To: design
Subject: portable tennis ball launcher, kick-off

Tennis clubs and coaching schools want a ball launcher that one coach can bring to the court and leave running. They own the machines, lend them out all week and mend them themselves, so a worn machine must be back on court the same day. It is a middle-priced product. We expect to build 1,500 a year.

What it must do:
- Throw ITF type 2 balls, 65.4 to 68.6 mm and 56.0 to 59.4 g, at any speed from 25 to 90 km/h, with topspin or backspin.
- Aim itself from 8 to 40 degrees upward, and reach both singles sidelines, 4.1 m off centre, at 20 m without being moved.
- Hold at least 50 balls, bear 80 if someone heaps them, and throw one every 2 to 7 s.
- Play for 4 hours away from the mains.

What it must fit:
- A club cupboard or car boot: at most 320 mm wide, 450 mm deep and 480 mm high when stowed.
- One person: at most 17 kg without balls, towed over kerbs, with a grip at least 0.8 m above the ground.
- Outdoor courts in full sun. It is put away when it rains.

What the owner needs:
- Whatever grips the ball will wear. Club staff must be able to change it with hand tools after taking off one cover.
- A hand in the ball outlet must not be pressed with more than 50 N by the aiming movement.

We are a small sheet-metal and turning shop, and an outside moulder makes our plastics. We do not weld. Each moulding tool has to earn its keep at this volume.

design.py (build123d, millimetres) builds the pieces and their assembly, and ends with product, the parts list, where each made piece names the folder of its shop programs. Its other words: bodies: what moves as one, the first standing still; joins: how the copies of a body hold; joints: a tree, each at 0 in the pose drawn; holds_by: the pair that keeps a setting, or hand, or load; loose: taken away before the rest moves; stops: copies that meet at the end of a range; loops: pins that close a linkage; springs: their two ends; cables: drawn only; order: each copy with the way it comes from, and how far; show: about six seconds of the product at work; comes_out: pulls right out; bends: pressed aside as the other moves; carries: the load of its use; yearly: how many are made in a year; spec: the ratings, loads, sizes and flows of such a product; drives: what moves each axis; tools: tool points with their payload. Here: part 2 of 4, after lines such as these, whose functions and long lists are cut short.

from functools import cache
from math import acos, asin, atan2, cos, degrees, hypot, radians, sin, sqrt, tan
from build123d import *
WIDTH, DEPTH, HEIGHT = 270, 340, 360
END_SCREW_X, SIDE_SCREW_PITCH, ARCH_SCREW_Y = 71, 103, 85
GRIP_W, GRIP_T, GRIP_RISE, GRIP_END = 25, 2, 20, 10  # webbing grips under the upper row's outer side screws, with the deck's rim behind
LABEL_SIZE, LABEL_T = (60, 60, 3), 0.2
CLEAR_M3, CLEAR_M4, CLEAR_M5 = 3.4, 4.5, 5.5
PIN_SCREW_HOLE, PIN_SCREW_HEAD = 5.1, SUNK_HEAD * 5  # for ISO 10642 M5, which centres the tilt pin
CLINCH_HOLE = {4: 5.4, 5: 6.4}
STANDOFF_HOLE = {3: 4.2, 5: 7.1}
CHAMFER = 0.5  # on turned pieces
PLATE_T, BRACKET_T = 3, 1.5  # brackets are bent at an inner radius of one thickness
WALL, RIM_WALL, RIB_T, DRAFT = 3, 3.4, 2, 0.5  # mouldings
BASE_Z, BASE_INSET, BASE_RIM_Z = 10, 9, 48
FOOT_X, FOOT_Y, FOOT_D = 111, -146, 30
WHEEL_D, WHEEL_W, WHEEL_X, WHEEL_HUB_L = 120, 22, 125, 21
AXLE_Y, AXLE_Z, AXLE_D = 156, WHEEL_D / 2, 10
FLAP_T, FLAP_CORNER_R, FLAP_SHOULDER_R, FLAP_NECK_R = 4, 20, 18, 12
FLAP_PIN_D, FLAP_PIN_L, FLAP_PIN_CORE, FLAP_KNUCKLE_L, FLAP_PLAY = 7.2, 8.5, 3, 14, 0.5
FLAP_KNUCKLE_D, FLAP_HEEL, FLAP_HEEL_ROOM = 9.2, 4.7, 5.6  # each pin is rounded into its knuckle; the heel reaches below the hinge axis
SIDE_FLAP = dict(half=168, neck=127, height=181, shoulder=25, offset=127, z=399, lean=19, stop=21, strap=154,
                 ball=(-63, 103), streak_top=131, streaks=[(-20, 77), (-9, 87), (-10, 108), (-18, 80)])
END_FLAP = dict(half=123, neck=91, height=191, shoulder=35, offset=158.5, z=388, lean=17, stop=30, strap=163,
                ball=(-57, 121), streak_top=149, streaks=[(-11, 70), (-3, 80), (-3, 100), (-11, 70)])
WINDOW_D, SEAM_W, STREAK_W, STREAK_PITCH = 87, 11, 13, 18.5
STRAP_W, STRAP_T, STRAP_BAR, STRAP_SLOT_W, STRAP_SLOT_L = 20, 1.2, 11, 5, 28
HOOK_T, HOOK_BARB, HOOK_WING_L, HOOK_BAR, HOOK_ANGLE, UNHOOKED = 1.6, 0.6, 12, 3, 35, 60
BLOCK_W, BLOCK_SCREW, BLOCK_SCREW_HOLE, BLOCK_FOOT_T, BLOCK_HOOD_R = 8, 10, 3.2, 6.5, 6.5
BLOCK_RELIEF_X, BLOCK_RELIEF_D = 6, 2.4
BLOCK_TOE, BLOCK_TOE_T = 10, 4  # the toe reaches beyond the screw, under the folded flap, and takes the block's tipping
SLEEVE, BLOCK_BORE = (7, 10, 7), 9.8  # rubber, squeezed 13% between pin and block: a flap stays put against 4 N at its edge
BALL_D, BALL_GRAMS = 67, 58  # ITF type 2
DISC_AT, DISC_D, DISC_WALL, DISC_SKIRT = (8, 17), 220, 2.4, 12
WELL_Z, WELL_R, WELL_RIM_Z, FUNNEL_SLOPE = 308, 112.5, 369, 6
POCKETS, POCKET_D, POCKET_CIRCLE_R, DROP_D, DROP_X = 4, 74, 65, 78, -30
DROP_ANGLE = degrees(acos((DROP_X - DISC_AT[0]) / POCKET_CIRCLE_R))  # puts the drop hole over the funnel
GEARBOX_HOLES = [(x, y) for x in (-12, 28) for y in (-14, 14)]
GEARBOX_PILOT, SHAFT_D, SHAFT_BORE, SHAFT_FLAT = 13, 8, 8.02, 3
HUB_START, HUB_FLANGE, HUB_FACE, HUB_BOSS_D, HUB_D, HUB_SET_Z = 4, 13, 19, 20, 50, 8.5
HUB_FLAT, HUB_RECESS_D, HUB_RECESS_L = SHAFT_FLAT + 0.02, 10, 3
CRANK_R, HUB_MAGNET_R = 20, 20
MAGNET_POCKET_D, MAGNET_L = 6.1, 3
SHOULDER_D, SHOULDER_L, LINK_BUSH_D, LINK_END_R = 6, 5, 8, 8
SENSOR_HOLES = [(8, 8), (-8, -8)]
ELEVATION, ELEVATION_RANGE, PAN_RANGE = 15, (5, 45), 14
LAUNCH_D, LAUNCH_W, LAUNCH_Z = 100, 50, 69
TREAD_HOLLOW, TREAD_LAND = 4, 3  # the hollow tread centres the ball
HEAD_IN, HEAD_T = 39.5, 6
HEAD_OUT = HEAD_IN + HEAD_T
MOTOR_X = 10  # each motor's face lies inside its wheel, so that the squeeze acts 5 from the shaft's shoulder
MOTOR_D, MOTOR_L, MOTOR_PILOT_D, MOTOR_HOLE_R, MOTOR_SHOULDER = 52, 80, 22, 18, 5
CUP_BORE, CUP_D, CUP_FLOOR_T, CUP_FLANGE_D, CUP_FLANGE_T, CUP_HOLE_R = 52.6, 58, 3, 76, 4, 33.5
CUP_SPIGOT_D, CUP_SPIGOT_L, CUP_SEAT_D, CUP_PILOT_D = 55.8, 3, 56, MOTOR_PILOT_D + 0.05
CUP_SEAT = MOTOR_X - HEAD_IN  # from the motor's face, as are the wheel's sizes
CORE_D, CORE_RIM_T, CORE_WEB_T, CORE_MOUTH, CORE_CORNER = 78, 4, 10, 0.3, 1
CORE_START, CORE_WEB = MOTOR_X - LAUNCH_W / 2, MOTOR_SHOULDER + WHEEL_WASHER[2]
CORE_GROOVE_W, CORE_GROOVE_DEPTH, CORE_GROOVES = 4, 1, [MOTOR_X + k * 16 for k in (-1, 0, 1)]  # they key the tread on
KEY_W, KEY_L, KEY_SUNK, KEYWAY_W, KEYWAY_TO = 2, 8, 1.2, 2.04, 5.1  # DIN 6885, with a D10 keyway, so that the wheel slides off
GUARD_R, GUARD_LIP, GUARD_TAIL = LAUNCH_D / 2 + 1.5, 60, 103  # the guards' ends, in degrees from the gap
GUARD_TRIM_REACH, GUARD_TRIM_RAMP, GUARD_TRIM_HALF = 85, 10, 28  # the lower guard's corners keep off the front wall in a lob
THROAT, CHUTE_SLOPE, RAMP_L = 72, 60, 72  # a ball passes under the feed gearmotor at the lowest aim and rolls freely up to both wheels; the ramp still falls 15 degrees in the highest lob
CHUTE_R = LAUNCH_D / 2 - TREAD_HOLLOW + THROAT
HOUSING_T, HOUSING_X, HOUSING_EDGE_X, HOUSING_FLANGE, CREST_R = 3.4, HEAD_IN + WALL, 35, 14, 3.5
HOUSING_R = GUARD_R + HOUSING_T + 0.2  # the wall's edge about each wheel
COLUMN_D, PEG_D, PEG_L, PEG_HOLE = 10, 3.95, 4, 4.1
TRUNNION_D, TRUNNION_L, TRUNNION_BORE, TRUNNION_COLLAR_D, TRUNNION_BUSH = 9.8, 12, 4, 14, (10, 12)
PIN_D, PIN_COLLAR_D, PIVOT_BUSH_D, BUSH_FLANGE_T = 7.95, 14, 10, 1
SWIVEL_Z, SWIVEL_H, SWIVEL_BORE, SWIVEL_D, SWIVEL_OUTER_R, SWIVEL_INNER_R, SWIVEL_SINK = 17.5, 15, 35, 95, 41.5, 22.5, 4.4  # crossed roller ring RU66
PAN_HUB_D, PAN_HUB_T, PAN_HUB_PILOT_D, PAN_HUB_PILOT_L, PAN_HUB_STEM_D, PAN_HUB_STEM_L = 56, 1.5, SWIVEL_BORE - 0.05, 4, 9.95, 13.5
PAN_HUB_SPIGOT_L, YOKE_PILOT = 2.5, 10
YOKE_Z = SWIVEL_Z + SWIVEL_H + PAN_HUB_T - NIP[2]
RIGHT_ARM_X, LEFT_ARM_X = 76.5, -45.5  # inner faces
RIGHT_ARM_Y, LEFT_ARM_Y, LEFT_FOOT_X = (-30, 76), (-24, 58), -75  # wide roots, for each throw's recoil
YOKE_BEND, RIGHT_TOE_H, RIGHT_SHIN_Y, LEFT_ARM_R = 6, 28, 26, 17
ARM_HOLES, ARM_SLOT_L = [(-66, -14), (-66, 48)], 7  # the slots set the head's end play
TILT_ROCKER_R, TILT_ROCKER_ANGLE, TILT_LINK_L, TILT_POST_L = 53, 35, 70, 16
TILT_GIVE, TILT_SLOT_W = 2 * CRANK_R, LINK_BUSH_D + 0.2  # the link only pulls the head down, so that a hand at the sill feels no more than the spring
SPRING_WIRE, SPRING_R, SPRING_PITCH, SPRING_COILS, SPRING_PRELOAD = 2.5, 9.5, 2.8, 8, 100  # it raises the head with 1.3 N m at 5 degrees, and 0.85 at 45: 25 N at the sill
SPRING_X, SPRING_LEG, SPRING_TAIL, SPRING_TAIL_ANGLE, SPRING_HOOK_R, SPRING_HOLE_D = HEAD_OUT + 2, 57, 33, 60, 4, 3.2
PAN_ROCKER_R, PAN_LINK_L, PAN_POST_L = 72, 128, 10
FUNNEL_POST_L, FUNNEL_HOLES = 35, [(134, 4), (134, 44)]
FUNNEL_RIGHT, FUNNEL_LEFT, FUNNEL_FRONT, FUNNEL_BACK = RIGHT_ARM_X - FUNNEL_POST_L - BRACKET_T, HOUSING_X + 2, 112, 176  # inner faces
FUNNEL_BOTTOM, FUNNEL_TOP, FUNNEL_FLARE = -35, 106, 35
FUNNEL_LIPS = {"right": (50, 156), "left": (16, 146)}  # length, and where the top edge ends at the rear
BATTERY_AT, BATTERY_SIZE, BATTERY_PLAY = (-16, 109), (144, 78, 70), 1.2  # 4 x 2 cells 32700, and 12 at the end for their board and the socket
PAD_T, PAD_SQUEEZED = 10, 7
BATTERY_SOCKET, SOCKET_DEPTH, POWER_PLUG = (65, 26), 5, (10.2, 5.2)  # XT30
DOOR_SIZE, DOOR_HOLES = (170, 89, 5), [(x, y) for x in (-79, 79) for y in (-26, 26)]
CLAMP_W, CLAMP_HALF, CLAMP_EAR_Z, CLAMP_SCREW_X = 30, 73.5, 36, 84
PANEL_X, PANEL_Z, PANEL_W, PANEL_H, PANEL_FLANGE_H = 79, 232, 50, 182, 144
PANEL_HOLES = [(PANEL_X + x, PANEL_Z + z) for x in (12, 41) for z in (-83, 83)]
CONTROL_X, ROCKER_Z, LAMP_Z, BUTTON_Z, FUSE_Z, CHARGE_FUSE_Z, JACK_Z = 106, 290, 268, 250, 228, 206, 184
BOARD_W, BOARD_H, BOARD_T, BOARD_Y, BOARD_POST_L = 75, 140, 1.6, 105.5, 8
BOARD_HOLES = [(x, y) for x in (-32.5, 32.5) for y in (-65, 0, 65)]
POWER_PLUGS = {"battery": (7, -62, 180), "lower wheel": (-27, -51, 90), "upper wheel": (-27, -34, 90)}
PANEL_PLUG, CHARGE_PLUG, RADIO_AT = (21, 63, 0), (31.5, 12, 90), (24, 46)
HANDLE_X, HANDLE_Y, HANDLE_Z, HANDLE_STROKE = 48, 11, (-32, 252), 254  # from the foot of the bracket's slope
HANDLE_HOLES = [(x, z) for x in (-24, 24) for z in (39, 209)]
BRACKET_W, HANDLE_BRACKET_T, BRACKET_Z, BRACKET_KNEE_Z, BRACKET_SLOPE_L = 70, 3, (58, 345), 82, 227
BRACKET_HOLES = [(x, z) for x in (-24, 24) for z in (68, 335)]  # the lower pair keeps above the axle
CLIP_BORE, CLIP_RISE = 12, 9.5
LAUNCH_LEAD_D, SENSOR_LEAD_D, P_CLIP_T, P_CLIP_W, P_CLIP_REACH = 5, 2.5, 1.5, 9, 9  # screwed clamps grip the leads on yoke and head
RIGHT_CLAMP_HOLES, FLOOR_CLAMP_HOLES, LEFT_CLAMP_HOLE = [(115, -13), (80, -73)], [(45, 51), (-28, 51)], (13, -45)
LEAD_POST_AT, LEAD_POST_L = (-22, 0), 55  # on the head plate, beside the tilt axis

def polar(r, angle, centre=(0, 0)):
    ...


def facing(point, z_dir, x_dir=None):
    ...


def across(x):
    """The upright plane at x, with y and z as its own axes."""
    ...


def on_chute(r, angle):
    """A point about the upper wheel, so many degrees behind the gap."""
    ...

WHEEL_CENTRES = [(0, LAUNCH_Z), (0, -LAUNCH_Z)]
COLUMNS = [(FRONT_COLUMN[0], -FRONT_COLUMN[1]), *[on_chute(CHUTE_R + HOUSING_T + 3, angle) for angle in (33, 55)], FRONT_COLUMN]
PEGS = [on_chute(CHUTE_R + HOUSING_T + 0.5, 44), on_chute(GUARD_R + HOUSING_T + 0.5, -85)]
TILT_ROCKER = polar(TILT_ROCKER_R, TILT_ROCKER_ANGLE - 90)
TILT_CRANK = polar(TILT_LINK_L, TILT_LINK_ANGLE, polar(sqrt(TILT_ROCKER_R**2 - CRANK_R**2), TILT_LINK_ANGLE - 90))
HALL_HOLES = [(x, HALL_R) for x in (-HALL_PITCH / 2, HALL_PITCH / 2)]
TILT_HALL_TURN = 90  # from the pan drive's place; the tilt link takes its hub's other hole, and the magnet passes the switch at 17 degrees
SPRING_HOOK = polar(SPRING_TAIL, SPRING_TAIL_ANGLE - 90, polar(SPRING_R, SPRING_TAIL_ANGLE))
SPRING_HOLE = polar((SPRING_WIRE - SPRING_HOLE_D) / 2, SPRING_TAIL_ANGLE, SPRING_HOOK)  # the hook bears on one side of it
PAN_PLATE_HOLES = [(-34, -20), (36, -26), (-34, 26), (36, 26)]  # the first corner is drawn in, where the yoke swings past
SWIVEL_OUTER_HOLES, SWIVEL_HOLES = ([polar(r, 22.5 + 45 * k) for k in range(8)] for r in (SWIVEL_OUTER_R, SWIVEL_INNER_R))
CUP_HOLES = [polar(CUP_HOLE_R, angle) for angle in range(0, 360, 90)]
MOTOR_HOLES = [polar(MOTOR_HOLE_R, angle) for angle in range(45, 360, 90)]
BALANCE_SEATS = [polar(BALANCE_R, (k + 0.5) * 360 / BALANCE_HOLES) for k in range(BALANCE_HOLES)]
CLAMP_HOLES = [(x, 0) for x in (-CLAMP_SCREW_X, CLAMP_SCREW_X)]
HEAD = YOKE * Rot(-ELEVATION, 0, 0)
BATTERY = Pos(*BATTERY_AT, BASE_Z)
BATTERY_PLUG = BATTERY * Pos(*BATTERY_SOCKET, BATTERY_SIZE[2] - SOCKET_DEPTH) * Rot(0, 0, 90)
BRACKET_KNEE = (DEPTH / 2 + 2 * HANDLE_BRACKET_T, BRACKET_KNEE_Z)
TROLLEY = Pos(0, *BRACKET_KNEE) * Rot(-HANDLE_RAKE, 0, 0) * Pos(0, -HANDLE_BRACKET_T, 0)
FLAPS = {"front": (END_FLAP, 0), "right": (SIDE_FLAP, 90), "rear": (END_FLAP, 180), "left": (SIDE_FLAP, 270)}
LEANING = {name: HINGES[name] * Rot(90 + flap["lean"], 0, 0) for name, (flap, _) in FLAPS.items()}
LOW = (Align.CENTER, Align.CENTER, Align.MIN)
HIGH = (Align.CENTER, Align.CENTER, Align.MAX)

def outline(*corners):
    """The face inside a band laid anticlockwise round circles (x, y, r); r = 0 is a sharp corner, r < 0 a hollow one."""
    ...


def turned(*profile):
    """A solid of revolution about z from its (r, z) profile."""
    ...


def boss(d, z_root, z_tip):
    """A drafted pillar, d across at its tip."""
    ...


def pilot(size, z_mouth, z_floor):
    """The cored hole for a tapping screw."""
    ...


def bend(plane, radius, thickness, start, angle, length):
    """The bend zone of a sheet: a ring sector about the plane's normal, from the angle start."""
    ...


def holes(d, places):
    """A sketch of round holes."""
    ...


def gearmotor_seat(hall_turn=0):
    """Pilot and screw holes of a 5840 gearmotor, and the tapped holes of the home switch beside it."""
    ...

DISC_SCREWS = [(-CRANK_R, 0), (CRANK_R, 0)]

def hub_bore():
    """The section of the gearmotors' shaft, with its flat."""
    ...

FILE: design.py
def make_drive_hub():
    """The crank of each aiming drive, and the carrier of the feed disc."""
    mouth, recess, neck, rim, c = SHAFT_BORE / 2 + CHAMFER, HUB_RECESS_D / 2, HUB_BOSS_D / 2, HUB_D / 2, CHAMFER
    with BuildPart() as part:
        add(turned((0, HUB_START + mouth), (mouth, HUB_START), (neck - c, HUB_START), (neck, HUB_START + c), (neck, HUB_FLANGE), (rim - c, HUB_FLANGE), (rim, HUB_FLANGE + c),
                   (rim, HUB_FACE - c), (rim - c, HUB_FACE), (recess + c, HUB_FACE), (recess, HUB_FACE - c), (recess, HUB_FACE - HUB_RECESS_L), (0, HUB_FACE - HUB_RECESS_L)))
        extrude(hub_bore(), HUB_FACE, mode=Mode.SUBTRACT)
        with Locations(*DISC_SCREWS):
            Cylinder(2.5, HUB_FACE, align=LOW, mode=Mode.SUBTRACT)
        with Locations((0, HUB_MAGNET_R, HUB_FLANGE)):
            Cylinder(MAGNET_POCKET_D / 2, MAGNET_L, align=LOW, mode=Mode.SUBTRACT)
        with Locations(facing((0, 0, HUB_SET_Z), (0, -1, 0))):
            Cylinder(2, neck + 1, align=LOW, mode=Mode.SUBTRACT)
    return part.part


# ---------------------------------------------------------------- Hopper flaps
def ball_window():
    """A disc split by an S-shaped seam."""
    r, bend_r, slant, straight = WINDOW_D / 2, 26, 76, 19
    with BuildSketch() as sketch:
        Circle(r)
        with BuildLine():
            middle = Line(polar(-straight, slant), polar(straight, slant))
            JernArc(middle @ 1, middle % 1, bend_r, -80)
            JernArc(middle @ 0, -(middle % 0), bend_r, -80)
        trace(line_width=SEAM_W, mode=Mode.SUBTRACT)
        fillet([v for v in sketch.vertices() if hypot(v.X, v.Y) > r - 0.01 and abs(v.Y) > 1], 1.5)
    return sketch.sketch


def pin_roots(sizes):
    """Where a flap's hinge pins leave its neck, z pointing out."""
    return [facing((side * sizes["neck"], 0, 0), (side, 0, 0)) for side in (-1, 1)]


def flap_pin():
    r, knuckle = FLAP_PIN_D / 2, FLAP_KNUCKLE_D / 2
    root = knuckle - r - 0.2
    with BuildPart() as part:
        with BuildSketch(Plane.XZ):
            add(outline((0, -FLAP_KNUCKLE_L, 0), (FLAP_T / 2 - 0.5, -FLAP_KNUCKLE_L, 0), (knuckle, -FLAP_KNUCKLE_L / 3, 0), (knuckle, 0, 0), (r + root, root, -root),
                        (r, FLAP_PIN_L - 1, 0), (r - 0.6, FLAP_PIN_L, 0), (0, FLAP_PIN_L, 0)))
        revolve(axis=Axis.Z)
    return part.part


def pin_core():
    return boss(FLAP_PIN_CORE, FLAP_PIN_L, -FLAP_KNUCKLE_L / 2)


def flap(sizes):
    """A flat flap about its hinge axis, alike on both faces."""
    half, neck, shoulder = sizes["half"], sizes["neck"], sizes["shoulder"]
    right = [(neck, -FLAP_HEEL, 0), (neck + FLAP_NECK_R, shoulder - FLAP_NECK_R - 1, -FLAP_NECK_R), (half - FLAP_SHOULDER_R, shoulder + FLAP_SHOULDER_R, FLAP_SHOULDER_R),
             (half - FLAP_CORNER_R, sizes["height"] - FLAP_CORNER_R, FLAP_CORNER_R)]
    with BuildPart() as part:
        with BuildSketch():
            add(outline(*right, *[(-x, y, r) for x, y, r in reversed(right)]))
        extrude(amount=FLAP_T / 2, both=True)
        with BuildSketch():
            with Locations(sizes["ball"]):
                add(ball_window())
            for k, (start, end) in enumerate(sizes["streaks"]):
                with Locations(((start + end) / 2, sizes["streak_top"] - k * STREAK_PITCH)):
                    SlotOverall(end - start, STREAK_W)
            with Locations(*[(side * (half - STRAP_BAR - STRAP_SLOT_W / 2), sizes["strap"]) for side in (-1, 1)]):
                SlotOverall(STRAP_SLOT_L, STRAP_SLOT_W, rotation=90)
        extrude(amount=FLAP_T, both=True, mode=Mode.SUBTRACT)
        with Locations(*pin_roots(sizes)):  # hollow hinge pins
            add(flap_pin())
            add(pin_core(), mode=Mode.SUBTRACT)
    return part.part


def make_side_flap():
    return flap(SIDE_FLAP)


def make_end_flap():
    return flap(END_FLAP)


def block_screw_hole(below=0):
    with BuildPart() as part, Locations(facing((BLOCK_SCREW, BLOCK_FOOT_T - BLOCK_HOOD_R, BLOCK_W / 2), (0, -1, 0))):
        Cylinder(BLOCK_SCREW_HOLE / 2, BLOCK_FOOT_T + below, align=LOW)
    return part.part


def make_pivot_block():
    """An eye round a flap's pin and its sleeve, with a deep foot for one screw and a long toe."""
    hood, bore, foot, toe = BLOCK_HOOD_R, BLOCK_BORE / 2, BLOCK_FOOT_T - BLOCK_HOOD_R, BLOCK_SCREW + BLOCK_TOE
    with BuildPart() as part:
        with BuildSketch():
            add(outline((-hood, -2 * hood, 0), (hood, -2 * hood, 0), (0, 0, hood)))
        extrude(amount=BLOCK_W, taper=DRAFT)
        with BuildSketch():
            Polygon((0, -2 * hood), (toe, -2 * hood), (toe, BLOCK_TOE_T - hood), (BLOCK_SCREW + 4.5, BLOCK_TOE_T - hood), (BLOCK_SCREW + 3, foot), (0, foot), align=None)
        extrude(amount=BLOCK_W, taper=DRAFT)
        split(bisect_by=Plane((0, -hood, 0), z_dir=(0, 1, 0)))
        add(turned((0, 0), (bore, 0), (bore, BLOCK_W - 0.4), (bore + 0.4, BLOCK_W), (0, BLOCK_W)), mode=Mode.SUBTRACT)
        with Locations((BLOCK_RELIEF_X, -hood)):  # keeps the wall even
            add(boss(BLOCK_RELIEF_D, BLOCK_W, 0), mode=Mode.SUBTRACT)
        add(block_screw_hole(), mode=Mode.SUBTRACT)
    return part.part


# ---------------------------------------------------------------- Launch head
def make_head_plate():
    """Carries both motors, and closes the housing on the right."""
    seat, sink = CUP_FLANGE_D / 2 + 2, (PIN_SCREW_HEAD - PIN_SCREW_HOLE) / 2
    lower, _, rear, upper = [(*column, 7) for column in COLUMNS]
    with BuildPart() as part:
        with BuildSketch():
            add(outline((0, -LAUNCH_Z, seat), rear, (72, 62, 14), (0, LAUNCH_Z, seat), (*PEGS[1], 7), upper, (-66, 0, -36), lower))
            with Locations(*WHEEL_CENTRES):
                Circle(CUP_SEAT_D / 2, mode=Mode.SUBTRACT)
                add(holes(4, CUP_HOLES), mode=Mode.SUBTRACT)
            for d, places in ((PIN_SCREW_HOLE, [(0, 0)]), (CLEAR_M4, COLUMNS), (PEG_HOLE, PEGS), (STANDOFF_HOLE[5], [TILT_ROCKER]), (4, [LEAD_POST_AT])):
                add(holes(d, places), mode=Mode.SUBTRACT)
        extrude(amount=HEAD_T)
        Cone(PIN_SCREW_HEAD / 2, PIN_SCREW_HOLE / 2, sink, align=LOW, mode=Mode.SUBTRACT)  # the screw's head stays out of the ball's way
    return part.part


def guard_trim(side):
    """What is cut from the left (-1) or right (1) edge of the lower guard."""
    reach, edge = GUARD_TRIM_REACH, HOUSING_X + side * GUARD_TRIM_HALF
    far = edge + side * 20
    with BuildPart() as part:
        with BuildSketch(Plane.XZ.rotated((0, 0, 180 + ELEVATION_RANGE[1]))):
            Polygon((reach - 3, far), (reach + GUARD_TRIM_RAMP, edge), (reach + 40, edge), (reach + 40, far), align=None)
        extrude(amount=2 * LAUNCH_Z, both=True)
    return part.part


def make_wheel_housing():
    """Left wall, ramp, throat and both wheels' guards in one; z runs from the wall's outside to the head plate."""
    t, top, seat = HOUSING_T, HOUSING_X + HOUSING_EDGE_X, HOUSING_X + HEAD_IN
    guard, floor = GUARD_R + t / 2, CHUTE_R + t / 2 - 0.3
    near, far = guard + CREST_R, floor + CREST_R  # the floor runs into the lower guard over a crest
    throat = degrees(acos((far**2 + 4 * LAUNCH_Z**2 - near**2) / (4 * far * LAUNCH_Z)))
    crest, knee = on_chute(far, throat), on_chute(floor, CHUTE_SLOPE)
    end, tail = polar(RAMP_L, CHUTE_SLOPE, knee), degrees(atan2(crest[1] + LAUNCH_Z, crest[0]))
    lower, _, rear, upper = [(*column, COLUMN_D / 2 + 1.2) for column in COLUMNS]
    with BuildLine() as upper_guard:
        CenterArc(WHEEL_CENTRES[0], guard, GUARD_TAIL - 90, 360 - GUARD_TAIL - GUARD_LIP)
    with BuildLine() as chute:
        lower_guard = CenterArc(WHEEL_CENTRES[1], guard, 90 + GUARD_LIP, 270 - GUARD_LIP + tail)
        TangentArc(lower_guard @ 1, on_chute(floor, throat), tangent=lower_guard % 1)
        CenterArc(WHEEL_CENTRES[0], floor, throat - 90, CHUTE_SLOPE - throat)
        Line(knee, end)
    with BuildPart() as part:
        with BuildSketch():
            add(outline((*WHEEL_CENTRES[1], HOUSING_R), rear, (*end, t / 2 + 0.2), (*polar(HOUSING_FLANGE, CHUTE_SLOPE + 90, end), 4),
                        (*WHEEL_CENTRES[0], HOUSING_R), (*PEGS[1], 5), upper, lower))
        extrude(amount=WALL)
        for wall in (upper_guard, chute):
            with BuildSketch(Plane.XY.offset(WALL)):
                SlotArc(wall.wire(), t)
            extrude(amount=top - WALL, taper=DRAFT)
        with Locations(*COLUMNS):
            add(boss(COLUMN_D, WALL, seat))
        with Locations(*PEGS):
            add(turned((0, WALL), (PEG_D / 2 + 0.7, WALL), (PEG_D / 2, seat), (PEG_D / 2, seat + PEG_L - 1), (PEG_D / 2 - 0.5, seat + PEG_L), (0, seat + PEG_L)))
        with Locations(*COLUMNS):
            add([pilot(4.2, seat, seat - 14.5), boss(5, 0, seat - 17)], mode=Mode.SUBTRACT)
        with Locations(*WHEEL_CENTRES):  # the wheels come out this way
            Cylinder(GUARD_R - 0.1, WALL, align=LOW, mode=Mode.SUBTRACT)
        add([guard_trim(side) for side in (-1, 1)], mode=Mode.SUBTRACT)
        r, collar, pocket = TRUNNION_D / 2, HOUSING_X + LEFT_ARM_X + BUSH_FLANGE_T + 0.1, MAGNET_L - TRUNNION_L
        add(turned((0, 0), (TRUNNION_COLLAR_D / 2, 0), (TRUNNION_COLLAR_D / 2, collar), (r, collar), (r, 0.5 - TRUNNION_L), (r - 0.5, -TRUNNION_L), (0, -TRUNNION_L)))
        add(turned((0, -TRUNNION_L), (MAGNET_POCKET_D / 2, -TRUNNION_L), (MAGNET_POCKET_D / 2, pocket), (0, pocket)), mode=Mode.SUBTRACT)
        add(boss(TRUNNION_BORE, WALL, pocket + 1.5), mode=Mode.SUBTRACT)
    return part.part


def make_motor_cup():
    """Holds a motor by its face, inside the wheel; its spigot sits in the head plate."""
    pilot_r, bore, r, flange, spigot, c = CUP_PILOT_D / 2, CUP_BORE / 2, CUP_D / 2, CUP_FLANGE_D / 2, CUP_SPIGOT_D / 2, CHAMFER
    end, top = CUP_SEAT - CUP_SPIGOT_L, CUP_SEAT + CUP_FLANGE_T
    with BuildPart() as part:
        add(turned((pilot_r + c, 0), (bore, 0), (bore, end + c), (bore + c, end), (spigot - c, end), (spigot, end + c), (spigot, CUP_SEAT), (flange, CUP_SEAT),
                   (flange, top - c), (flange - c, top), (r, top), (r, CUP_FLOOR_T - c), (r - c, CUP_FLOOR_T), (pilot_r, CUP_FLOOR_T), (pilot_r, c)))
        with Locations(*MOTOR_HOLES, *CUP_HOLES):
            Hole(CLEAR_M4 / 2)
    return part.part


def core_rim():
    """The grooved outside of a wheel's core, as (r, z) from the motor's side."""
    r, root, half = CORE_D / 2, CORE_D / 2 - CORE_GROOVE_DEPTH, CORE_GROOVE_W / 2
    return [(r, CORE_START), *[corner for z in CORE_GROOVES for corner in ((r, z - half), (root, z - half), (root, z + half), (r, z + half))], (r, CORE_START + LAUNCH_W)]


def make_wheel_core():
    """A rim on a web in its middle, keyed to the shaft and clamped between two steel washers; the web's tapped holes take the balance screws."""
    bore, cup, c, k = SHAFT_BORE / 2, CORE_D / 2 - CORE_RIM_T, CHAMFER, CORE_CORNER
    end, floor = CORE_START + LAUNCH_W, CORE_WEB + CORE_WEB_T
    with BuildPart() as part:
        add(turned((bore + CORE_MOUTH, CORE_WEB), (cup - k, CORE_WEB), (cup, CORE_WEB - k), (cup, CORE_START + c), (cup + c, CORE_START), *core_rim(),
                   (cup + c, end), (cup, end - c), (cup, floor + k), (cup - k, floor), (bore, floor), (bore, CORE_WEB + CORE_MOUTH)))
        with Locations((0, 0, CORE_WEB)):
            Box(KEYWAY_TO, KEYWAY_W, CORE_WEB_T, align=(Align.MIN, Align.CENTER, Align.MIN), mode=Mode.SUBTRACT)
        with Locations(*BALANCE_SEATS):
            Hole(2)
    return part.part


def make_tread():
    """Vulcanised to size on the core, which an arbor through its bore centres in the mould, so that it runs true."""
    r, start, end = LAUNCH_D / 2, CORE_START, CORE_START + LAUNCH_W
    with BuildPart() as part:
        with BuildSketch(Plane.XZ):
            with BuildLine():
                Polyline((r, end - TREAD_LAND), (r, end), *reversed(core_rim()), (r, start), (r, start + TREAD_LAND))
                ThreePointArc((r, start + TREAD_LAND), (r - TREAD_HOLLOW, MOTOR_X), (r, end - TREAD_LAND))
            make_face()
        revolve(axis=Axis.Z)
    return part.part


TILT_PIN_COLLAR = RIGHT_ARM_X - HEAD_OUT - BUSH_FLANGE_T - 0.1
TILT_PIN_L, TILT_PIN_THREAD, TILT_PIN_DRILLED, PIN_CHAMFER = 36, 12, 16, 0.4


def make_tilt_pin():
    r, big, c, collar, length = PIN_D / 2, PIN_COLLAR_D / 2, PIN_CHAMFER, TILT_PIN_COLLAR, TILT_PIN_L
    return turned((2.5, 0), (big - c, 0), (big, c), (big, collar - c), (big - c, collar), (r, collar), (r, length - c), (r - c, length), (0, length),
                  (0, TILT_PIN_DRILLED + 1.25), (2.1, TILT_PIN_DRILLED), (2.1, TILT_PIN_THREAD), (2.5, TILT_PIN_THREAD))


# ---------------------------------------------------------------- Yoke and aiming drives
def make_pan_hub():
    """Centres the yoke on the swivel's inner ring, lifts it off the outer one, and carries the angle sensor's magnet."""
    stem, pilot_r, rim, c, pocket = PAN_HUB_STEM_D / 2, PAN_HUB_PILOT_D / 2, PAN_HUB_D / 2, CHAMFER, MAGNET_POCKET_D / 2
    tip, low, top = -PAN_HUB_STEM_L, -PAN_HUB_PILOT_L, PAN_HUB_T + PAN_HUB_SPIGOT_L
    with BuildPart() as part:
        add(turned((0, tip + MAGNET_L), (pocket, tip + MAGNET_L), (pocket, tip), (stem - c, tip), (stem, tip + c), (stem, low), (pilot_r - c, low), (pilot_r, low + c), (pilot_r, 0),
                   (rim, 0), (rim, PAN_HUB_T), (stem, PAN_HUB_T), (stem, top - c), (stem - c, top), (0, top)))
        with Locations(*SWIVEL_HOLES):
            Hole(CLEAR_M4 / 2)
    return part.part


def make_yoke():
    """The floor on the swivel, bent up into the right arm."""
    t, (front, back), (cy, cz) = PLATE_T, RIGHT_ARM_Y, TILT_CRANK
    x, z, toe = RIGHT_ARM_X - YOKE_BEND, YOKE_Z + t + YOKE_BEND, YOKE_Z + RIGHT_TOE_H
    with BuildPart() as part:
        with BuildSketch(Plane.XY.offset(YOKE_Z)):
            add(outline((0, 0, PAN_HUB_D / 2 + 6), (x, front, 0), (x, back, 0), (45, back, 0), (0, PAN_ROCKER_R, 11),
                        (LEFT_FOOT_X + 8, LEFT_ARM_Y[1] - 8, 8), (LEFT_FOOT_X + 8, LEFT_ARM_Y[0] + 8, 8)))
            for d, places in ((YOKE_PILOT, [(0, 0)]), (CLEAR_M4, SWIVEL_HOLES), (CLINCH_HOLE[4], ARM_HOLES), (STANDOFF_HOLE[5], [(0, PAN_ROCKER_R)]), (4, FLOOR_CLAMP_HOLES)):
                add(holes(d, places), mode=Mode.SUBTRACT)
        extrude(amount=t)
        add(bend(Plane((x, back, z), (1, 0, 0), (0, -1, 0)), YOKE_BEND, t, -90, 90, back - front))
        with BuildSketch(across(RIGHT_ARM_X)):
            add(outline((front, z, 0), (back, z, 0), (back + 20, z + 18, -20), (cy + 30, cz - 22, 8), (*FUNNEL_HOLES[0], 10), (*FUNNEL_HOLES[1], 10),
                        (cy + 2, cz + 50, -22), (0, 0, 15), (RIGHT_SHIN_Y - 18, -40, -18), (RIGHT_SHIN_Y - 30, toe + 30, -30), (front + 8, toe - 8, 8)))
            add(holes(PIVOT_BUSH_D, [(0, 0)]), mode=Mode.SUBTRACT)
            add(gearmotor_seat(TILT_HALL_TURN).mirror(Plane.XZ).moved(Pos(TILT_CRANK)), mode=Mode.SUBTRACT)
            for d, places in ((CLEAR_M4, FUNNEL_HOLES), (SPRING_HOLE_D, [SPRING_HOLE]), (4, RIGHT_CLAMP_HOLES)):
                add(holes(d, places), mode=Mode.SUBTRACT)
        extrude(amount=t)
    return part.part

def make_yoke_arm():
    """The left arm, which closes the head in; the lower wheel passes it with the head raised, the upper one with the head down."""
    t, (front, back) = PLATE_T, LEFT_ARM_Y
    x, z = LEFT_ARM_X - t - YOKE_BEND, YOKE_Z + 2 * t + YOKE_BEND
    with BuildPart() as part:
        with BuildSketch(Plane.XY.offset(YOKE_Z + t)):
            add(outline((LEFT_FOOT_X + 5, front + 5, 5), (x, front, 0), (x, back, 0), (LEFT_FOOT_X + 5, back - 5, 5)))
            with Locations(*ARM_HOLES):
                SlotOverall(ARM_SLOT_L, CLEAR_M4, mode=Mode.SUBTRACT)
        extrude(amount=t)
        add(bend(Plane((x, back, z), (1, 0, 0), (0, -1, 0)), YOKE_BEND, t, -90, 90, back - front))
        with BuildSketch(across(LEFT_ARM_X - t)):
            add(outline((front, z, 0), (back, z, 0), (back - 20, z + 12, 20), (0, 0, LEFT_ARM_R), (*polar(LAUNCH_Z, -90 - ELEVATION_RANGE[1]), -GUARD_R), (front + 10, z + 10, 10)))
            add(holes(TRUNNION_BUSH[1], [(0, 0)]), mode=Mode.SUBTRACT)
            add([holes(STANDOFF_HOLE[3], SENSOR_HOLES), holes(4, [LEFT_CLAMP_HOLE])], mode=Mode.SUBTRACT)
        extrude(amount=t)
    return part.part


def funnel_cheek(half, lip_l, lip_y, hole_d):
    """The funnel's right side, from the middle of its back: a cheek with a flared lip."""
    t, y, r = BRACKET_T, FUNNEL_BACK - BRACKET_T, 10
    knee, root = FUNNEL_TOP - lip_l * cos(radians(FUNNEL_FLARE)) - 2, y - 4
    lip_root = polar(t, 180 - FUNNEL_FLARE, (half + 2 * t, knee))
    lip_plane = Plane((lip_root[0], 0, lip_root[1]), (0, 1, 0), (cos(radians(FUNNEL_FLARE)), 0, -sin(radians(FUNNEL_FLARE))))
    with BuildPart() as part:
        with BuildSketch(across(half)):
            add(outline((FUNNEL_FRONT + r, FUNNEL_BOTTOM + r, r), (y, FUNNEL_BOTTOM, 0), (y, knee - 4, 0), (root, knee - 4, 0), (root, knee, 0), (FUNNEL_FRONT, knee, 0)))
            add(holes(hole_d, FUNNEL_HOLES), mode=Mode.SUBTRACT)
        extrude(amount=t)
        add(bend(Plane((half + 2 * t, root, knee), (1, 0, 0), (0, -1, 0)), t, t, 180 - FUNNEL_FLARE, FUNNEL_FLARE, root - FUNNEL_FRONT))
        with BuildSketch(lip_plane):
            add(outline((FUNNEL_FRONT, 0, 0), (root, 0, 0), (lip_y - 4, lip_l - 4, 4), (FUNNEL_FRONT + 4, lip_l - 4, 4)))
        extrude(amount=-t)
        add(bend(Plane((half - t, y, FUNNEL_BOTTOM)), t, t, 0, 90, knee - 4 - FUNNEL_BOTTOM))
        with BuildSketch(Plane.XZ.offset(-FUNNEL_BACK)):
            add(outline((0, FUNNEL_BOTTOM, 0), (half - t, FUNNEL_BOTTOM, 0), (half - t, knee - 4, 0), (half - 3 * t, knee - 4, 0), (half - 3 * t - 4, FUNNEL_TOP - 4, 4), (0, FUNNEL_TOP, 0)))
        extrude(amount=-t)
    return part.part


def make_funnel():
    """Pans with the yoke, and closes the ramp in at the sides and the back at every elevation; the holes on the left are the driver's way to those on the right."""
    with BuildPart() as part:
        add(funnel_cheek(FUNNEL_RIGHT, *FUNNEL_LIPS["right"], CLEAR_M4))
        add(funnel_cheek(FUNNEL_LEFT, *FUNNEL_LIPS["left"], 9).mirror(Plane.YZ))
    return part.part


def link(length, give=0):
    with BuildPart() as part:
        with BuildSketch():
            SlotCenterPoint((length / 2, 0), (0, 0), 2 * LINK_END_R)
            add(holes(LINK_BUSH_D, [(0, 0), (length, 0)]), mode=Mode.SUBTRACT)
            if give:
                SlotCenterPoint((give / 2, 0), (0, 0), TILT_SLOT_W, mode=Mode.SUBTRACT)
        extrude(amount=PLATE_T)
    return part.part


def make_tilt_link():
    """The spring keeps the crank's pin at the slot's end; if the rising head meets something, the pin runs on in the slot."""
    return link(TILT_LINK_L, TILT_GIVE)


# The spring's leg lies behind the rocker's post, and its tail hooks into the yoke; z runs along the tilt axis
SPRING_LEG_ANGLE = TILT_ROCKER_ANGLE - ELEVATION - 90 - degrees(acos((SPRING_R + (STANDOFF_HOLE[5] + SPRING_WIRE) / 2) / TILT_ROCKER_R))
SPRING_WRAP = 360 * SPRING_COILS + (SPRING_LEG_ANGLE - SPRING_TAIL_ANGLE) % 360
SPRING_L, SPRING_END = SPRING_PITCH * SPRING_WRAP / 360, RIGHT_ARM_X + 2 * PLATE_T - SPRING_X
SPRING_TIP = polar(SPRING_LEG, SPRING_LEG_ANGLE + 90, polar(SPRING_R, SPRING_LEG_ANGLE))


def make_tilt_spring():
    r = SPRING_WIRE / 2
    leg = [(*polar(SPRING_R, SPRING_LEG_ANGLE), 0), (*SPRING_TIP, 0)]
    tail = [(*polar(SPRING_R, SPRING_TAIL_ANGLE), SPRING_L), (*SPRING_HOOK, SPRING_L), (*SPRING_HOOK, SPRING_END)]
    with BuildLine() as leg_path:
        Line(*leg)
    with BuildLine() as tail_path:
        FilletPolyline(*tail, radius=SPRING_HOOK_R)
    with BuildPart() as part:
        add(ring(2 * (SPRING_R - r) - 0.1, 2 * (SPRING_R + r) + 0.1, -r - 0.05, SPRING_L + r + 0.05))
        for path in (leg_path.wire(), tail_path.wire()):
            with BuildSketch(Plane(path @ 0, z_dir=path % 0)):
                Circle(r)
            sweep(path=path)
    return part.part


def make_pan_link():
    return link(PAN_LINK_L)


def make_pan_motor_plate():
    inner, outer = PAN_PLATE_HOLES[:2], PAN_PLATE_HOLES[2:]
    with BuildPart() as part:
        with BuildSketch():
            add(outline(*[(x, y, 6.5) for x, y in inner], *[(x, y + 1, 7) for x, y in reversed(outer)]))
            add(gearmotor_seat(), mode=Mode.SUBTRACT)
            add(holes(CLEAR_M4, PAN_PLATE_HOLES), mode=Mode.SUBTRACT)
        extrude(amount=PLATE_T)
    return part.part


# ---------------------------------------------------------------- Electrics
CLAMP_UNDER = BATTERY_SIZE[2] + PAD_SQUEEZED


def make_battery_clamp():
    t, ear_z, half = BRACKET_T, CLAMP_EAR_Z - BASE_Z, CLAMP_W / 2
    side = lambda x, z: Plane((x, half, z), (1, 0, 0), (0, -1, 0))
    with BuildPart() as part:
        with Locations((0, -half, CLAMP_UNDER)):
            Box(CLAMP_HALF - t, CLAMP_W, t, align=Align.MIN)
        add(bend(side(CLAMP_HALF - t, CLAMP_UNDER - t), t, t, 0, 90, CLAMP_W))
        with Locations((CLAMP_HALF, -half, ear_z + 2 * t)):
            Box(t, CLAMP_W, CLAMP_UNDER - ear_z - 3 * t, align=Align.MIN)
        add(bend(side(CLAMP_HALF + 2 * t, ear_z + 2 * t), t, t, 180, 90, CLAMP_W))
        with BuildSketch(Plane.XY.offset(ear_z)):
            add(outline((CLAMP_HALF + 2 * t, -half, 0), (CLAMP_SCREW_X + 3, 4 - half, 4), (CLAMP_SCREW_X + 3, half - 4, 4), (CLAMP_HALF + 2 * t, half, 0)))
            add(holes(CLEAR_M4, CLAMP_HOLES[1:]), mode=Mode.SUBTRACT)
        extrude(amount=t)
        mirror(about=Plane.YZ)
    return part.part


def make_battery_door():
    """Carries the battery, which comes out through the floor."""
    with BuildPart() as part:
        with BuildSketch():
            RectangleRounded(*DOOR_SIZE)
            add(holes(CLEAR_M4, DOOR_HOLES), mode=Mode.SUBTRACT)
        extrude(amount=BRACKET_T)
    return part.part


PAD_SIZE = (120, 28, 3)


def make_battery_pad():
    with BuildPart() as part:
        with BuildSketch():
            RectangleRounded(*PAD_SIZE)
        extrude(amount=PAD_T)
    return part.part


def make_panel():
    """The control panel; its flange reaches into the shell and carries the board."""
    t, half = BRACKET_T, PANEL_FLANGE_H / 2
    x, y, tip = PANEL_X + 2 * t, DEPTH / 2 - t, BOARD_Y - BOARD_W / 2 - 2
    with BuildPart() as part:
        with BuildSketch(Plane.XZ.offset(-DEPTH / 2)):
            with Locations((x, PANEL_Z)):
                RectangleRounded(PANEL_W - 2 * t, PANEL_H, 3, align=(Align.MIN, Align.CENTER))
            add(holes(CLEAR_M4, PANEL_HOLES), mode=Mode.SUBTRACT)
            with Locations((CONTROL_X, ROCKER_Z)):
                Rectangle(12.9, 19.2, mode=Mode.SUBTRACT)  # rocker switch of the KCD1 size
            for z, d in ((LAMP_Z, 8.1), (BUTTON_Z, 12.1), (FUSE_Z, 12.1), (CHARGE_FUSE_Z, 12.1), (JACK_Z, 8.1)):
                add(holes(d, [(CONTROL_X, z)]), mode=Mode.SUBTRACT)
        extrude(amount=-t)
        add(bend(Plane((x, y, PANEL_Z - half)), t, t, 90, 90, PANEL_FLANGE_H))
        with BuildSketch(across(PANEL_X)):
            add(outline((tip + 4, PANEL_Z - half + 4, 4), (y, PANEL_Z - half, 0), (y, PANEL_Z + half, 0), (tip + 4, PANEL_Z + half - 4, 4)))
            with Locations((BOARD_Y, PANEL_Z)):
                add(holes(STANDOFF_HOLE[3], BOARD_HOLES), mode=Mode.SUBTRACT)
                with GridLocations(0, 65, 1, 2):
                    RectangleRounded(48, 48, 6, mode=Mode.SUBTRACT)
        extrude(amount=t)
    return part.part


def make_handle_bracket():
    """A strip on two feet, whose slope carries the trolley handle."""
    t, wall, (low, high) = HANDLE_BRACKET_T, DEPTH / 2, BRACKET_Z
    top = tuple((TROLLEY * Pos(0, -2 * t, BRACKET_SLOPE_L)).position)[1:]
    heel = (BRACKET_KNEE[0], top[1] + 3 * t)
    with BuildPart() as part:
        with BuildSketch(Plane.YZ):
            add(outline((wall, low, 0), (wall + t, low, 0), (*BRACKET_KNEE, -t), (*top, 2 * t), (*heel, -t), (wall + t, high, 0), (wall, high, 0),
                        (*heel, 2 * t), (*top, -t), (*BRACKET_KNEE, 2 * t)))
        extrude(amount=BRACKET_W / 2, both=True)
        with BuildSketch(Plane.XZ.offset(-wall)):
            add(holes(CLEAR_M5, BRACKET_HOLES))
        extrude(amount=-t, mode=Mode.SUBTRACT)
        with BuildSketch(Plane(TROLLEY * Plane.XZ.location)):
            add(holes(CLINCH_HOLE[5], HANDLE_HOLES))
        extrude(amount=t, mode=Mode.SUBTRACT)
    return part.part


BOARD_CORNER_R, BOARD_HOLE_D, POWER_PIN_D, POWER_PIN_PITCH, CHARGE_PIN_D, CHARGE_PITCH = 3, 3.2, 1.8, 5, 1.7, 3.96


def make_main_board():
    with BuildPart() as part:
        with BuildSketch():
            RectangleRounded(BOARD_W, BOARD_H, BOARD_CORNER_R)
            add(holes(BOARD_HOLE_D, BOARD_HOLES), mode=Mode.SUBTRACT)
            pins = [polar(side * POWER_PIN_PITCH / 2, turn, (x, y)) for x, y, turn in POWER_PLUGS.values() for side in (-1, 1)]
            add(holes(POWER_PIN_D, pins), mode=Mode.SUBTRACT)  # XT30 plugs
            add(holes(CHARGE_PIN_D, [polar(k * CHARGE_PITCH, CHARGE_PLUG[2], CHARGE_PLUG[:2]) for k in (-1, 0, 1)]), mode=Mode.SUBTRACT)  # JST VH socket
        extrude(amount=BOARD_T)
    return part.part


# ---------------------------------------------------------------- Bought units
def make_transport_wheel():
    """A closed, ribbed hub in a round-shouldered tyre."""
    r, half, rim, hub = WHEEL_D / 2, WHEEL_W / 2, 45, WHEEL_HUB_L / 2
    with BuildPart() as part:
        with BuildSketch(Plane.XZ):
            add(outline((rim + 2, -half, 0), (r - half, 0, half), (rim + 2, half, 0)))
            add(outline((rim - 1, 1.5 - half, 0), (rim + 2, 1.5 - half, 0), (rim + 2, half - 1.5, 0), (rim - 1, half - 1.5, 0), (rim - 5, 2, 0), (14, 2, 0), (11, hub - 1.3, 0),
                        (AXLE_D / 2 + 0.1, hub - 1.3, 0), (AXLE_D / 2 + 0.1, -hub - 0.2, 0), (11, -hub - 0.2, 0), (14, -2, 0), (rim - 5, -2, 0)))
        revolve(axis=Axis.Z)
        with BuildSketch():
            with PolarLocations(28, 6):
                Rectangle(33, 2.5)
            with PolarLocations(29, 6, 30):
                Circle(8)
        extrude(amount=7, both=True)
        with PolarLocations(29, 6, 30), Locations((0, 0, 2 + half), (0, 0, -2 - half)):
            Cylinder(5.5, WHEEL_W, mode=Mode.SUBTRACT)
    return part.part


FOOT_SEAT = 4


def make_foot():
    r = FOOT_D / 2
    return turned((2.25, 0), (r, 0), (r - 1, 1.5 - BASE_Z), (r - 2.5, -BASE_Z), (5, -BASE_Z), (5, -FOOT_SEAT), (2.25, -FOOT_SEAT))


MOTOR_LEAD = (17, 0, -MOTOR_L - 1)


def make_launch_motor():
    """52 mm brushed motor with flying leads."""
    r = MOTOR_D / 2
    with BuildPart() as part:
        add(turned((5.1, -12), (5.1, 2), (MOTOR_PILOT_D / 2 - 0.5, 2), (MOTOR_PILOT_D / 2, 1.5), (MOTOR_PILOT_D / 2, 0), (r - 0.5, 0), (r, -0.5), (r, -9), (r - 0.5, -9), (r - 0.5, 14 - MOTOR_L),
                   (r, 14 - MOTOR_L), (r, 4 - MOTOR_L), (r - 2, 2 - MOTOR_L), (11, 2 - MOTOR_L), (10, -MOTOR_L), (0, -MOTOR_L), (0, -12)))
        with Locations(*MOTOR_HOLES):
            Cylinder(2, 9, align=HIGH, mode=Mode.SUBTRACT)
        with Locations(MOTOR_LEAD):
            Cylinder(4, 5, align=LOW)
    return part.part


LAUNCH_THREAD = (CORE_WEB + CORE_WEB_T - 0.5, CORE_WEB + CORE_WEB_T + 13)
KEY_SEAT = Pos(SHAFT_D / 2 - KEY_SUNK, 0, CORE_WEB + CORE_WEB_T / 2 - 0.5)


def make_wheel_key():
    with BuildPart() as part:
        with BuildSketch(Plane.YZ):
            SlotOverall(KEY_L, KEY_W, rotation=90)
        extrude(amount=KEY_W)
    return part.part


def make_launch_shaft():
    r = SHAFT_D / 2
    with BuildPart() as part:
        add(turned((0, -11.9), (5, -11.9), (5, MOTOR_SHOULDER), (r, MOTOR_SHOULDER), (r, LAUNCH_THREAD[1] - 0.8), (r - 0.8, LAUNCH_THREAD[1]), (0, LAUNCH_THREAD[1])))
        add(make_wheel_key().moved(KEY_SEAT), mode=Mode.SUBTRACT)
    return part.part


GEARMOTOR_END, GEARMOTOR_AXIS = 95, -17


@cache
def gearmotor():
    """5840 worm gearmotor."""
    with BuildPart() as part:
        with BuildSketch(), Locations((9, 0)):
            RectangleRounded(58, 40, 5)
        extrude(amount=-28)
        Cylinder(6, 2, align=LOW)
        with Locations(facing((30, 0, GEARMOTOR_AXIS), (1, 0, 0))):
            add(turned((0, 0), (15.5, 0), (15.5, 61), (14.5, 62), (5, 62), (5, GEARMOTOR_END - 30), (0, GEARMOTOR_END - 30)))
        with Locations(*GEARBOX_HOLES):
            Cylinder(2, 9, align=HIGH, mode=Mode.SUBTRACT)
        with Locations((0, 0, 2)):
            Cylinder(SHAFT_D / 2 + 0.05, 16, align=HIGH, mode=Mode.SUBTRACT)
    return part.part


def make_gearmotor_shaft():
    with BuildPart() as part:
        add(turned((0, -13.9), (SHAFT_D / 2, -13.9), (SHAFT_D / 2, 15.5), (SHAFT_D / 2 - 0.5, 16), (0, 16)))
        with Locations((0, -SHAFT_FLAT - 1, HUB_START)):
            Box(SHAFT_D, 2, 14, align=LOW, mode=Mode.SUBTRACT)
    return part.part


def make_swivel_outer():
    r, h = SWIVEL_D / 2, SWIVEL_H
    with BuildPart() as part:
        add(turned((35.5, 0), (r - 0.6, 0), (r, 0.6), (r, h - 0.6), (r - 0.6, h), (35.5, h), (35.5, h - 1), (33, h - 1), (33, h / 2 + 3), (36, h / 2), (33, h / 2 - 3), (33, 1), (35.5, 1)))
        with Locations(*[(*hole, h) for hole in SWIVEL_OUTER_HOLES]):
            CounterBoreHole(CLEAR_M4 / 2, 4, SWIVEL_SINK)
    return part.part


def make_swivel_inner():
    r, h = SWIVEL_BORE / 2, SWIVEL_H
    with BuildPart() as part:
        add(turned((r + 0.6, 0), (29.5, 0), (29.5, 1), (32.95, 1), (32.95, h / 2 - 3), (35.95, h / 2), (32.95, h / 2 + 3), (32.95, h - 1), (29.5, h - 1), (29.5, h), (r + 0.6, h), (r, h - 0.6), (r, 0.6)))
        with Locations(*SWIVEL_HOLES):
            Cylinder(2, h, align=LOW, mode=Mode.SUBTRACT)
    return part.part


def make_bush(bore, outside, flange_d, length):
    """Flanged polymer bush; the flange lies below z = 0."""
    r = bore / 2 + 0.015
    return turned((r, -BUSH_FLANGE_T), (flange_d / 2, -BUSH_FLANGE_T), (flange_d / 2, 0), (outside / 2, 0), (outside / 2, length - 1.3), (outside / 2 - 0.3, length - 1), (r, length - 1))


def make_hall_switch():
    with BuildPart() as part:
        with BuildSketch():
            RectangleRounded(25.5, 11, 2)
            add(holes(3.2, [(x, 0) for x, _ in HALL_HOLES]), mode=Mode.SUBTRACT)
        extrude(amount=3)
    return part.part


def make_angle_sensor():
    with BuildPart() as part:
        with BuildSketch():
            RectangleRounded(23, 23, 2)
            with GridLocations(16, 16, 2, 2):
                Circle(1.6, mode=Mode.SUBTRACT)
        extrude(amount=BOARD_T)
        Box(5, 4, BOARD_T + 1.5, align=LOW)
        with Locations((9.5, 0)):
            Box(4, 7, BOARD_T + 3, align=LOW)
    return part.part


def make_battery():
    with BuildPart() as part:
        Box(*BATTERY_SIZE, align=LOW)
        fillet(part.edges(), 4)
        with Locations(BATTERY.inverse() * BATTERY_PLUG):
            Box(POWER_PLUG[0], POWER_PLUG[1] - 0.04, SOCKET_DEPTH, align=LOW, mode=Mode.SUBTRACT)  # the socket grips its plug
    return part.part


def make_plug(width, depth, height):
    """A keyed board socket with its plug in it."""
    with BuildPart() as part:
        Box(width, depth, height * 0.7, align=LOW)
        Box(width - 1.6, depth - 1.6, height, align=LOW)
        with Locations((0, -depth / 2 + 0.8, 0)):
            Box(2.5, 1.6, height * 0.9, align=LOW)
    return part.part


POWER_PLUG_H, PLUG_H, CHARGE_PLUG_H = 16, 10, 16.5


def make_radio():
    with BuildPart() as part:
        Box(10.2, 2.5, 11, align=LOW)
        with Locations((0, -11, 11)):
            Box(15, 27, 1.2, align=LOW)
            Box(9, 12, 3, align=LOW)
    return part.part


def make_cable_clip():
    with BuildPart() as part:
        Box(14, 14, 2.5, align=LOW)
        add(ring(CLIP_BORE, CLIP_BORE + 3, -3, 3).moved(facing((0, 0, CLIP_RISE), (1, 0, 0))))
    return part.part


def make_lead_clamp(d):
    """A P-clip: its screw stands on z, and the lead runs along y."""
    t = P_CLIP_T
    with BuildPart() as part:
        with BuildSketch(Plane.XZ):
            with Locations((-P_CLIP_W / 2, 0)):
                Rectangle(P_CLIP_W / 2 + P_CLIP_REACH, 2 * t, align=Align.MIN)
            with Locations((P_CLIP_REACH, d / 2 + t)):
                Circle(d / 2 + t)
                Circle(d / 2, mode=Mode.SUBTRACT)
        extrude(amount=P_CLIP_W / 2, both=True)
        Hole(CLEAR_M4 / 2)
    return part.part


def make_lifting_grip():
    """A slack band of webbing with an eyelet at each end, as it bows out from the wall."""
    t, mitre, top = GRIP_T, GRIP_T * tan(radians(22.5)), GRIP_RISE + GRIP_T
    end, foot, crest = SIDE_SCREW_PITCH + GRIP_END, SIDE_SCREW_PITCH - GRIP_END, SIDE_SCREW_PITCH - GRIP_END - GRIP_RISE
    with BuildPart() as part:
        with BuildSketch(Plane.YZ):
            Polygon((end, 0), (end, t), (foot + mitre, t), (crest + mitre, top), (-crest - mitre, top), (-foot - mitre, t), (-end, t), (-end, 0),
                    (-foot, 0), (-crest, GRIP_RISE), (crest, GRIP_RISE), (foot, 0), align=None)
        extrude(amount=GRIP_W / 2, both=True)
        with BuildSketch():
            add(holes(CLEAR_M4, [(0, -SIDE_SCREW_PITCH), (0, SIDE_SCREW_PITCH)]))
        extrude(amount=t, mode=Mode.SUBTRACT)
    return part.part


def make_warning_label():
    with BuildPart() as part:
        with BuildSketch():
            RectangleRounded(*LABEL_SIZE)
        extrude(amount=LABEL_T)
    return part.part


def make_lead_post():
    with BuildPart() as part:
        with BuildSketch():
            RegularPolygon(3.5, 6, major_radius=False)
        extrude(amount=LEAD_POST_L)
        Cylinder(2, HEAD_T, align=HIGH)
        with Locations((0, 0, LEAD_POST_L)):
            Cylinder(2, 10, align=HIGH, mode=Mode.SUBTRACT)
    return part.part


def make_rocker():
    with BuildPart() as part:
        Box(19, 12.7, 11, align=HIGH)
        Box(21, 15, 2, align=LOW)
        with Locations((-3.5, 0), (3.5, 0)):
            Box(0.8, 4.8, 17.1, align=HIGH)
        with BuildSketch(Plane.XZ):
            Polygon((-8, 1), (8, 1), (8, 5), (0, 3.1), (-8, 3), align=None)
        extrude(amount=5, both=True)
        with BuildSketch(Plane.XZ):  # the catches behind the panel
            Polygon((9, -7), (9.5, -7), (10.1, -BRACKET_T - 0.05), (9, -BRACKET_T - 0.05), align=None)
            mirror(about=Plane.YZ)
        extrude(amount=2, both=True)
    return part.part


def make_panel_part(d, depth, cap_d, cap_h):
    """A round snap-in part: bezel, cap, body and two tags."""
    with BuildPart() as part:
        add(turned((0, 4 - depth), (d / 2, 4 - depth), (d / 2, -3.5), (d / 2 + 0.5, -BRACKET_T - 0.05), (d / 2, -BRACKET_T - 0.05), (d / 2, 0), (d / 2 + 1.5, 0), (d / 2 + 1.5, 1.5),
                   (cap_d / 2, 2), (cap_d / 2 - 0.5, cap_h), (0, cap_h)))
        with Locations((-d / 4, 0), (d / 4, 0)):
            Box(0.6, 2.8, depth, align=HIGH)
    return part.part


def make_jack():
    return turned((0, -13), (3.25, -13), (3.25, -8), (4, -8), (4, 0), (5, 0), (5, 2), (2.8, 2), (2.8, -7), (1, -7), (1, 1), (0, 1))


def handle_tubes(width, depth, z0, z1):
    with BuildPart() as part:
        with BuildSketch(Plane.XY.offset(z0)), Locations((-HANDLE_X, HANDLE_Y), (HANDLE_X, HANDLE_Y)):
            RectangleRounded(width, depth, depth / 4)
        extrude(amount=z1 - z0)
    return part.part


def make_handle_frame():
    """The outer tubes of a trolley handle, on two cross bars."""
    low, high = HANDLE_Z
    with BuildPart() as part:
        add(handle_tubes(22, 15, low, high))
        for z in sorted({z for _, z in HANDLE_HOLES}):
            with Locations((0, 2.5, z)):
                Box(2 * HANDLE_X, 5, 30)
            add(handle_tubes(28, 22, z - 15, z + 15))
        add(handle_tubes(19.4, 12.4, low + 5, high), mode=Mode.SUBTRACT)
        with BuildSketch(Plane.XZ):
            add(holes(CLEAR_M5, HANDLE_HOLES))
        extrude(amount=-5, mode=Mode.SUBTRACT)
    return part.part


def make_handle_stage(k):
    """The k-th moving pair of tubes, whose collar rests on the pair outside it."""
    low, high, width, depth = HANDLE_Z[0] + 5 * k, HANDLE_Z[1] + 6 * (k - 1), 22 - 3 * k, 15 - 3 * k
    with BuildPart() as part:
        add([handle_tubes(width, depth, low, high), handle_tubes(22, 15, high, high + 6)])
        with Locations((0, HANDLE_Y, high)):
            Box(2 * HANDLE_X, 8, 6, align=LOW)
        add(handle_tubes(width - 2.6, depth - 2.6, low + 5, high + 6), mode=Mode.SUBTRACT)
    return part.part


def make_handle_grip():
    low, high = HANDLE_Z[0] + 5, HANDLE_Z[1] + 6  # of the stage outside it
    with BuildPart() as part:
        with BuildSketch(Plane.XZ.offset(-HANDLE_Y)):
            add(outline((-HANDLE_X - 11, high + 6, 0), (11 - HANDLE_X, high + 6, 0), (19 - HANDLE_X, high + 18, -8), (HANDLE_X - 19, high + 18, -8), (HANDLE_X - 11, high + 6, 0),
                        (HANDLE_X + 11, high + 6, 0), (HANDLE_X - 5, high + 26, 16), (5 - HANDLE_X, high + 26, 16)))
        extrude(amount=9, both=True)
        fillet([e for e in part.edges() if abs(e.center().Y - HANDLE_Y) > 8 and e.center().Z > high + 7], 3)
        with Locations((0, HANDLE_Y, high + 41)):
            Cylinder(5, 2.5, align=LOW)
        add(handle_tubes(13, 6, low + 10, high + 6))
    return part.part


HOOK_WING = Pos(HOOK_T / 2, 0, (FLAP_T + HOOK_T) / 2) * Rot(0, HOOK_ANGLE, 0)


def make_strap_hook():
    """Lies on an end flap's bar and snaps into the slot behind it; the origin is in the flap's edge."""
    face, t, slot = FLAP_T / 2, HOOK_T, -STRAP_BAR
    with BuildPart() as part:
        with BuildSketch(Plane.XZ):
            Polygon((t, face), (t, face + t), (slot - t, face + t), (slot - t, -face - 1.5), (slot - 0.4, -face - 1.5), (slot + HOOK_BARB, -face - 0.5), (slot + HOOK_BARB, -face), (slot, -face), (slot, face), align=None)
        extrude(amount=STRAP_W / 2, both=True)
        with BuildSketch(Plane(HOOK_WING)):
            RectangleRounded(HOOK_WING_L, STRAP_W + 5, 1, align=(Align.MIN, Align.CENTER))
            with Locations((HOOK_WING_L - HOOK_BAR, 0)):
                Rectangle(3, STRAP_W + 1, align=(Align.MAX, Align.CENTER), mode=Mode.SUBTRACT)
        extrude(amount=t / 2, both=True)
    return part.part


def flap_edge(name, side):
    """A flap's edge beside a strap's slot: x points away from the flap, and z out of the hopper."""
    sizes = FLAPS[name][0]
    return LEANING[name] * Pos(side * sizes["half"], sizes["strap"]) * Rot(0, 0, 90 - 90 * side)


def strap_stations(edge, bar, t, side):
    """Three sections of the webbing at a bar: into the slot, out of it, and round the edge."""
    s, face = STRAP_T, t / 2
    pairs = [((-bar, -face), (-bar - s, -face - s)), ((-bar, face), (-bar - s, face + s)), ((0, face), (s / 2, face + s))]
    return [[(edge * Pos(u, side * up * STRAP_W / 2, w)).position for (u, w), up in ((a, -1), (b, -1), (b, 1), (a, 1))] for a, b in pairs]


def make_strap(side):
    """A loop of webbing from the hook on the front flap through the slot of a side flap, with its buckle inside."""
    eye, edge = flap_edge("front", side) * HOOK_WING * Pos(HOOK_WING_L, 0), flap_edge("right" if side > 0 else "left", -side)
    stations = strap_stations(eye, HOOK_BAR, HOOK_T, side) + strap_stations(edge, STRAP_BAR, FLAP_T, -side)[::-1]
    skin = [Face.make_surface_from_curves(Edge.make_line(a[k - 1], a[k]), Edge.make_line(b[k - 1], b[k])) for a, b in zip(stations, stations[1:] + stations[:1]) for k in range(4)]
    a, b = (sum(station, Vector()) / 4 for station in (stations[0], stations[-1]))
    way, up = (b - a).normalized(), eye.y_axis.direction
    with BuildPart() as part:
        add(Solid(Shell(skin)).fix())
        with Locations(facing(b - way * 25, way, up - way * up.dot(way))):
            Box(STRAP_W + 3, 3.6, 5)
    return part.part


def make_ball():
    with BuildPart() as part:
        Sphere(BALL_D / 2)
    return part.part


# The load of balls: one in each pocket of the disc, and the heap on top of them
BALLS = [(*polar(POCKET_CIRCLE_R, DROP_ANGLE + (k + 0.5) * 360 / POCKETS, DISC_AT), WELL_Z + WALL + BALL_D / 2) for k in range(POCKETS)] + [
    (91, -21, 402), (-82, 6, 402), (38, -62, 402), (-91, 72, 403), (62, 126, 403), (-91, -60, 404), (-17, 21, 404), (-26, -45, 406),
    (-2, -127, 406), (92, 67, 406), (64, -127, 407), (-70, -128, 408), (15, 79, 411), (-41, 115, 412), (46, 22, 425), (-101, 135, 433),
    (101, -79, 434), (11, 139, 445), (107, 140, 450), (107, 20, 451), (-36, -92, 452), (-54, 49, 453), (109, -142, 455), (-109, -99, 455),
    (30, -99, 457), (-65, -33, 459), (59, -34, 459), (-111, 16, 461), (63, 92, 461), (-1, -5, 463), (-114, 82, 471), (-67, -147, 473),
    (-49, 147, 473), (-1, 82, 477), (-1, -151, 484), (-125, -43, 489), (120, 74, 489), (55, 33, 490), (57, 153, 492), (-122, 154, 494),
    (125, -91, 495), (124, -25, 498), (-3, -61, 501), (63, -156, 501), (-126, -157, 504), (-72, -79, 507), (-63, 13, 508), (62, -76, 511),
    (129, 135, 513), (129, -161, 515), (38, -17, 531)]

# The next ball to be thrown: it lies loose on the throat's floor, where it crosses the line of the throw
NEXT_BALL = HEAD * Pos(0, sqrt((CHUTE_R - BALL_D / 2)**2 - LAUNCH_Z**2), 0)


# ---------------------------------------------------------------- Standard parts
@cache
def make_screw(d, length, head_d, head_h, domed=True):
    crown = [(head_d / 2, head_h * 0.2), (head_d * 0.42, head_h * 0.62), (head_d * 0.22, head_h)] if domed else [(head_d / 2, head_h - 0.4), (head_d / 2 - 0.4, head_h)]
    with BuildPart() as part:
        add(turned((0, -length), (d * 0.38, -length), (d / 2, d * 0.12 - length), (d / 2, 0), (head_d / 2, 0), *crown, (0, head_h)))
        with BuildSketch(Plane.XY.offset(head_h)):
            RegularPolygon(d * 0.3, 6, major_radius=False)
        extrude(amount=-head_h * 0.55, mode=Mode.SUBTRACT)
    return part.part
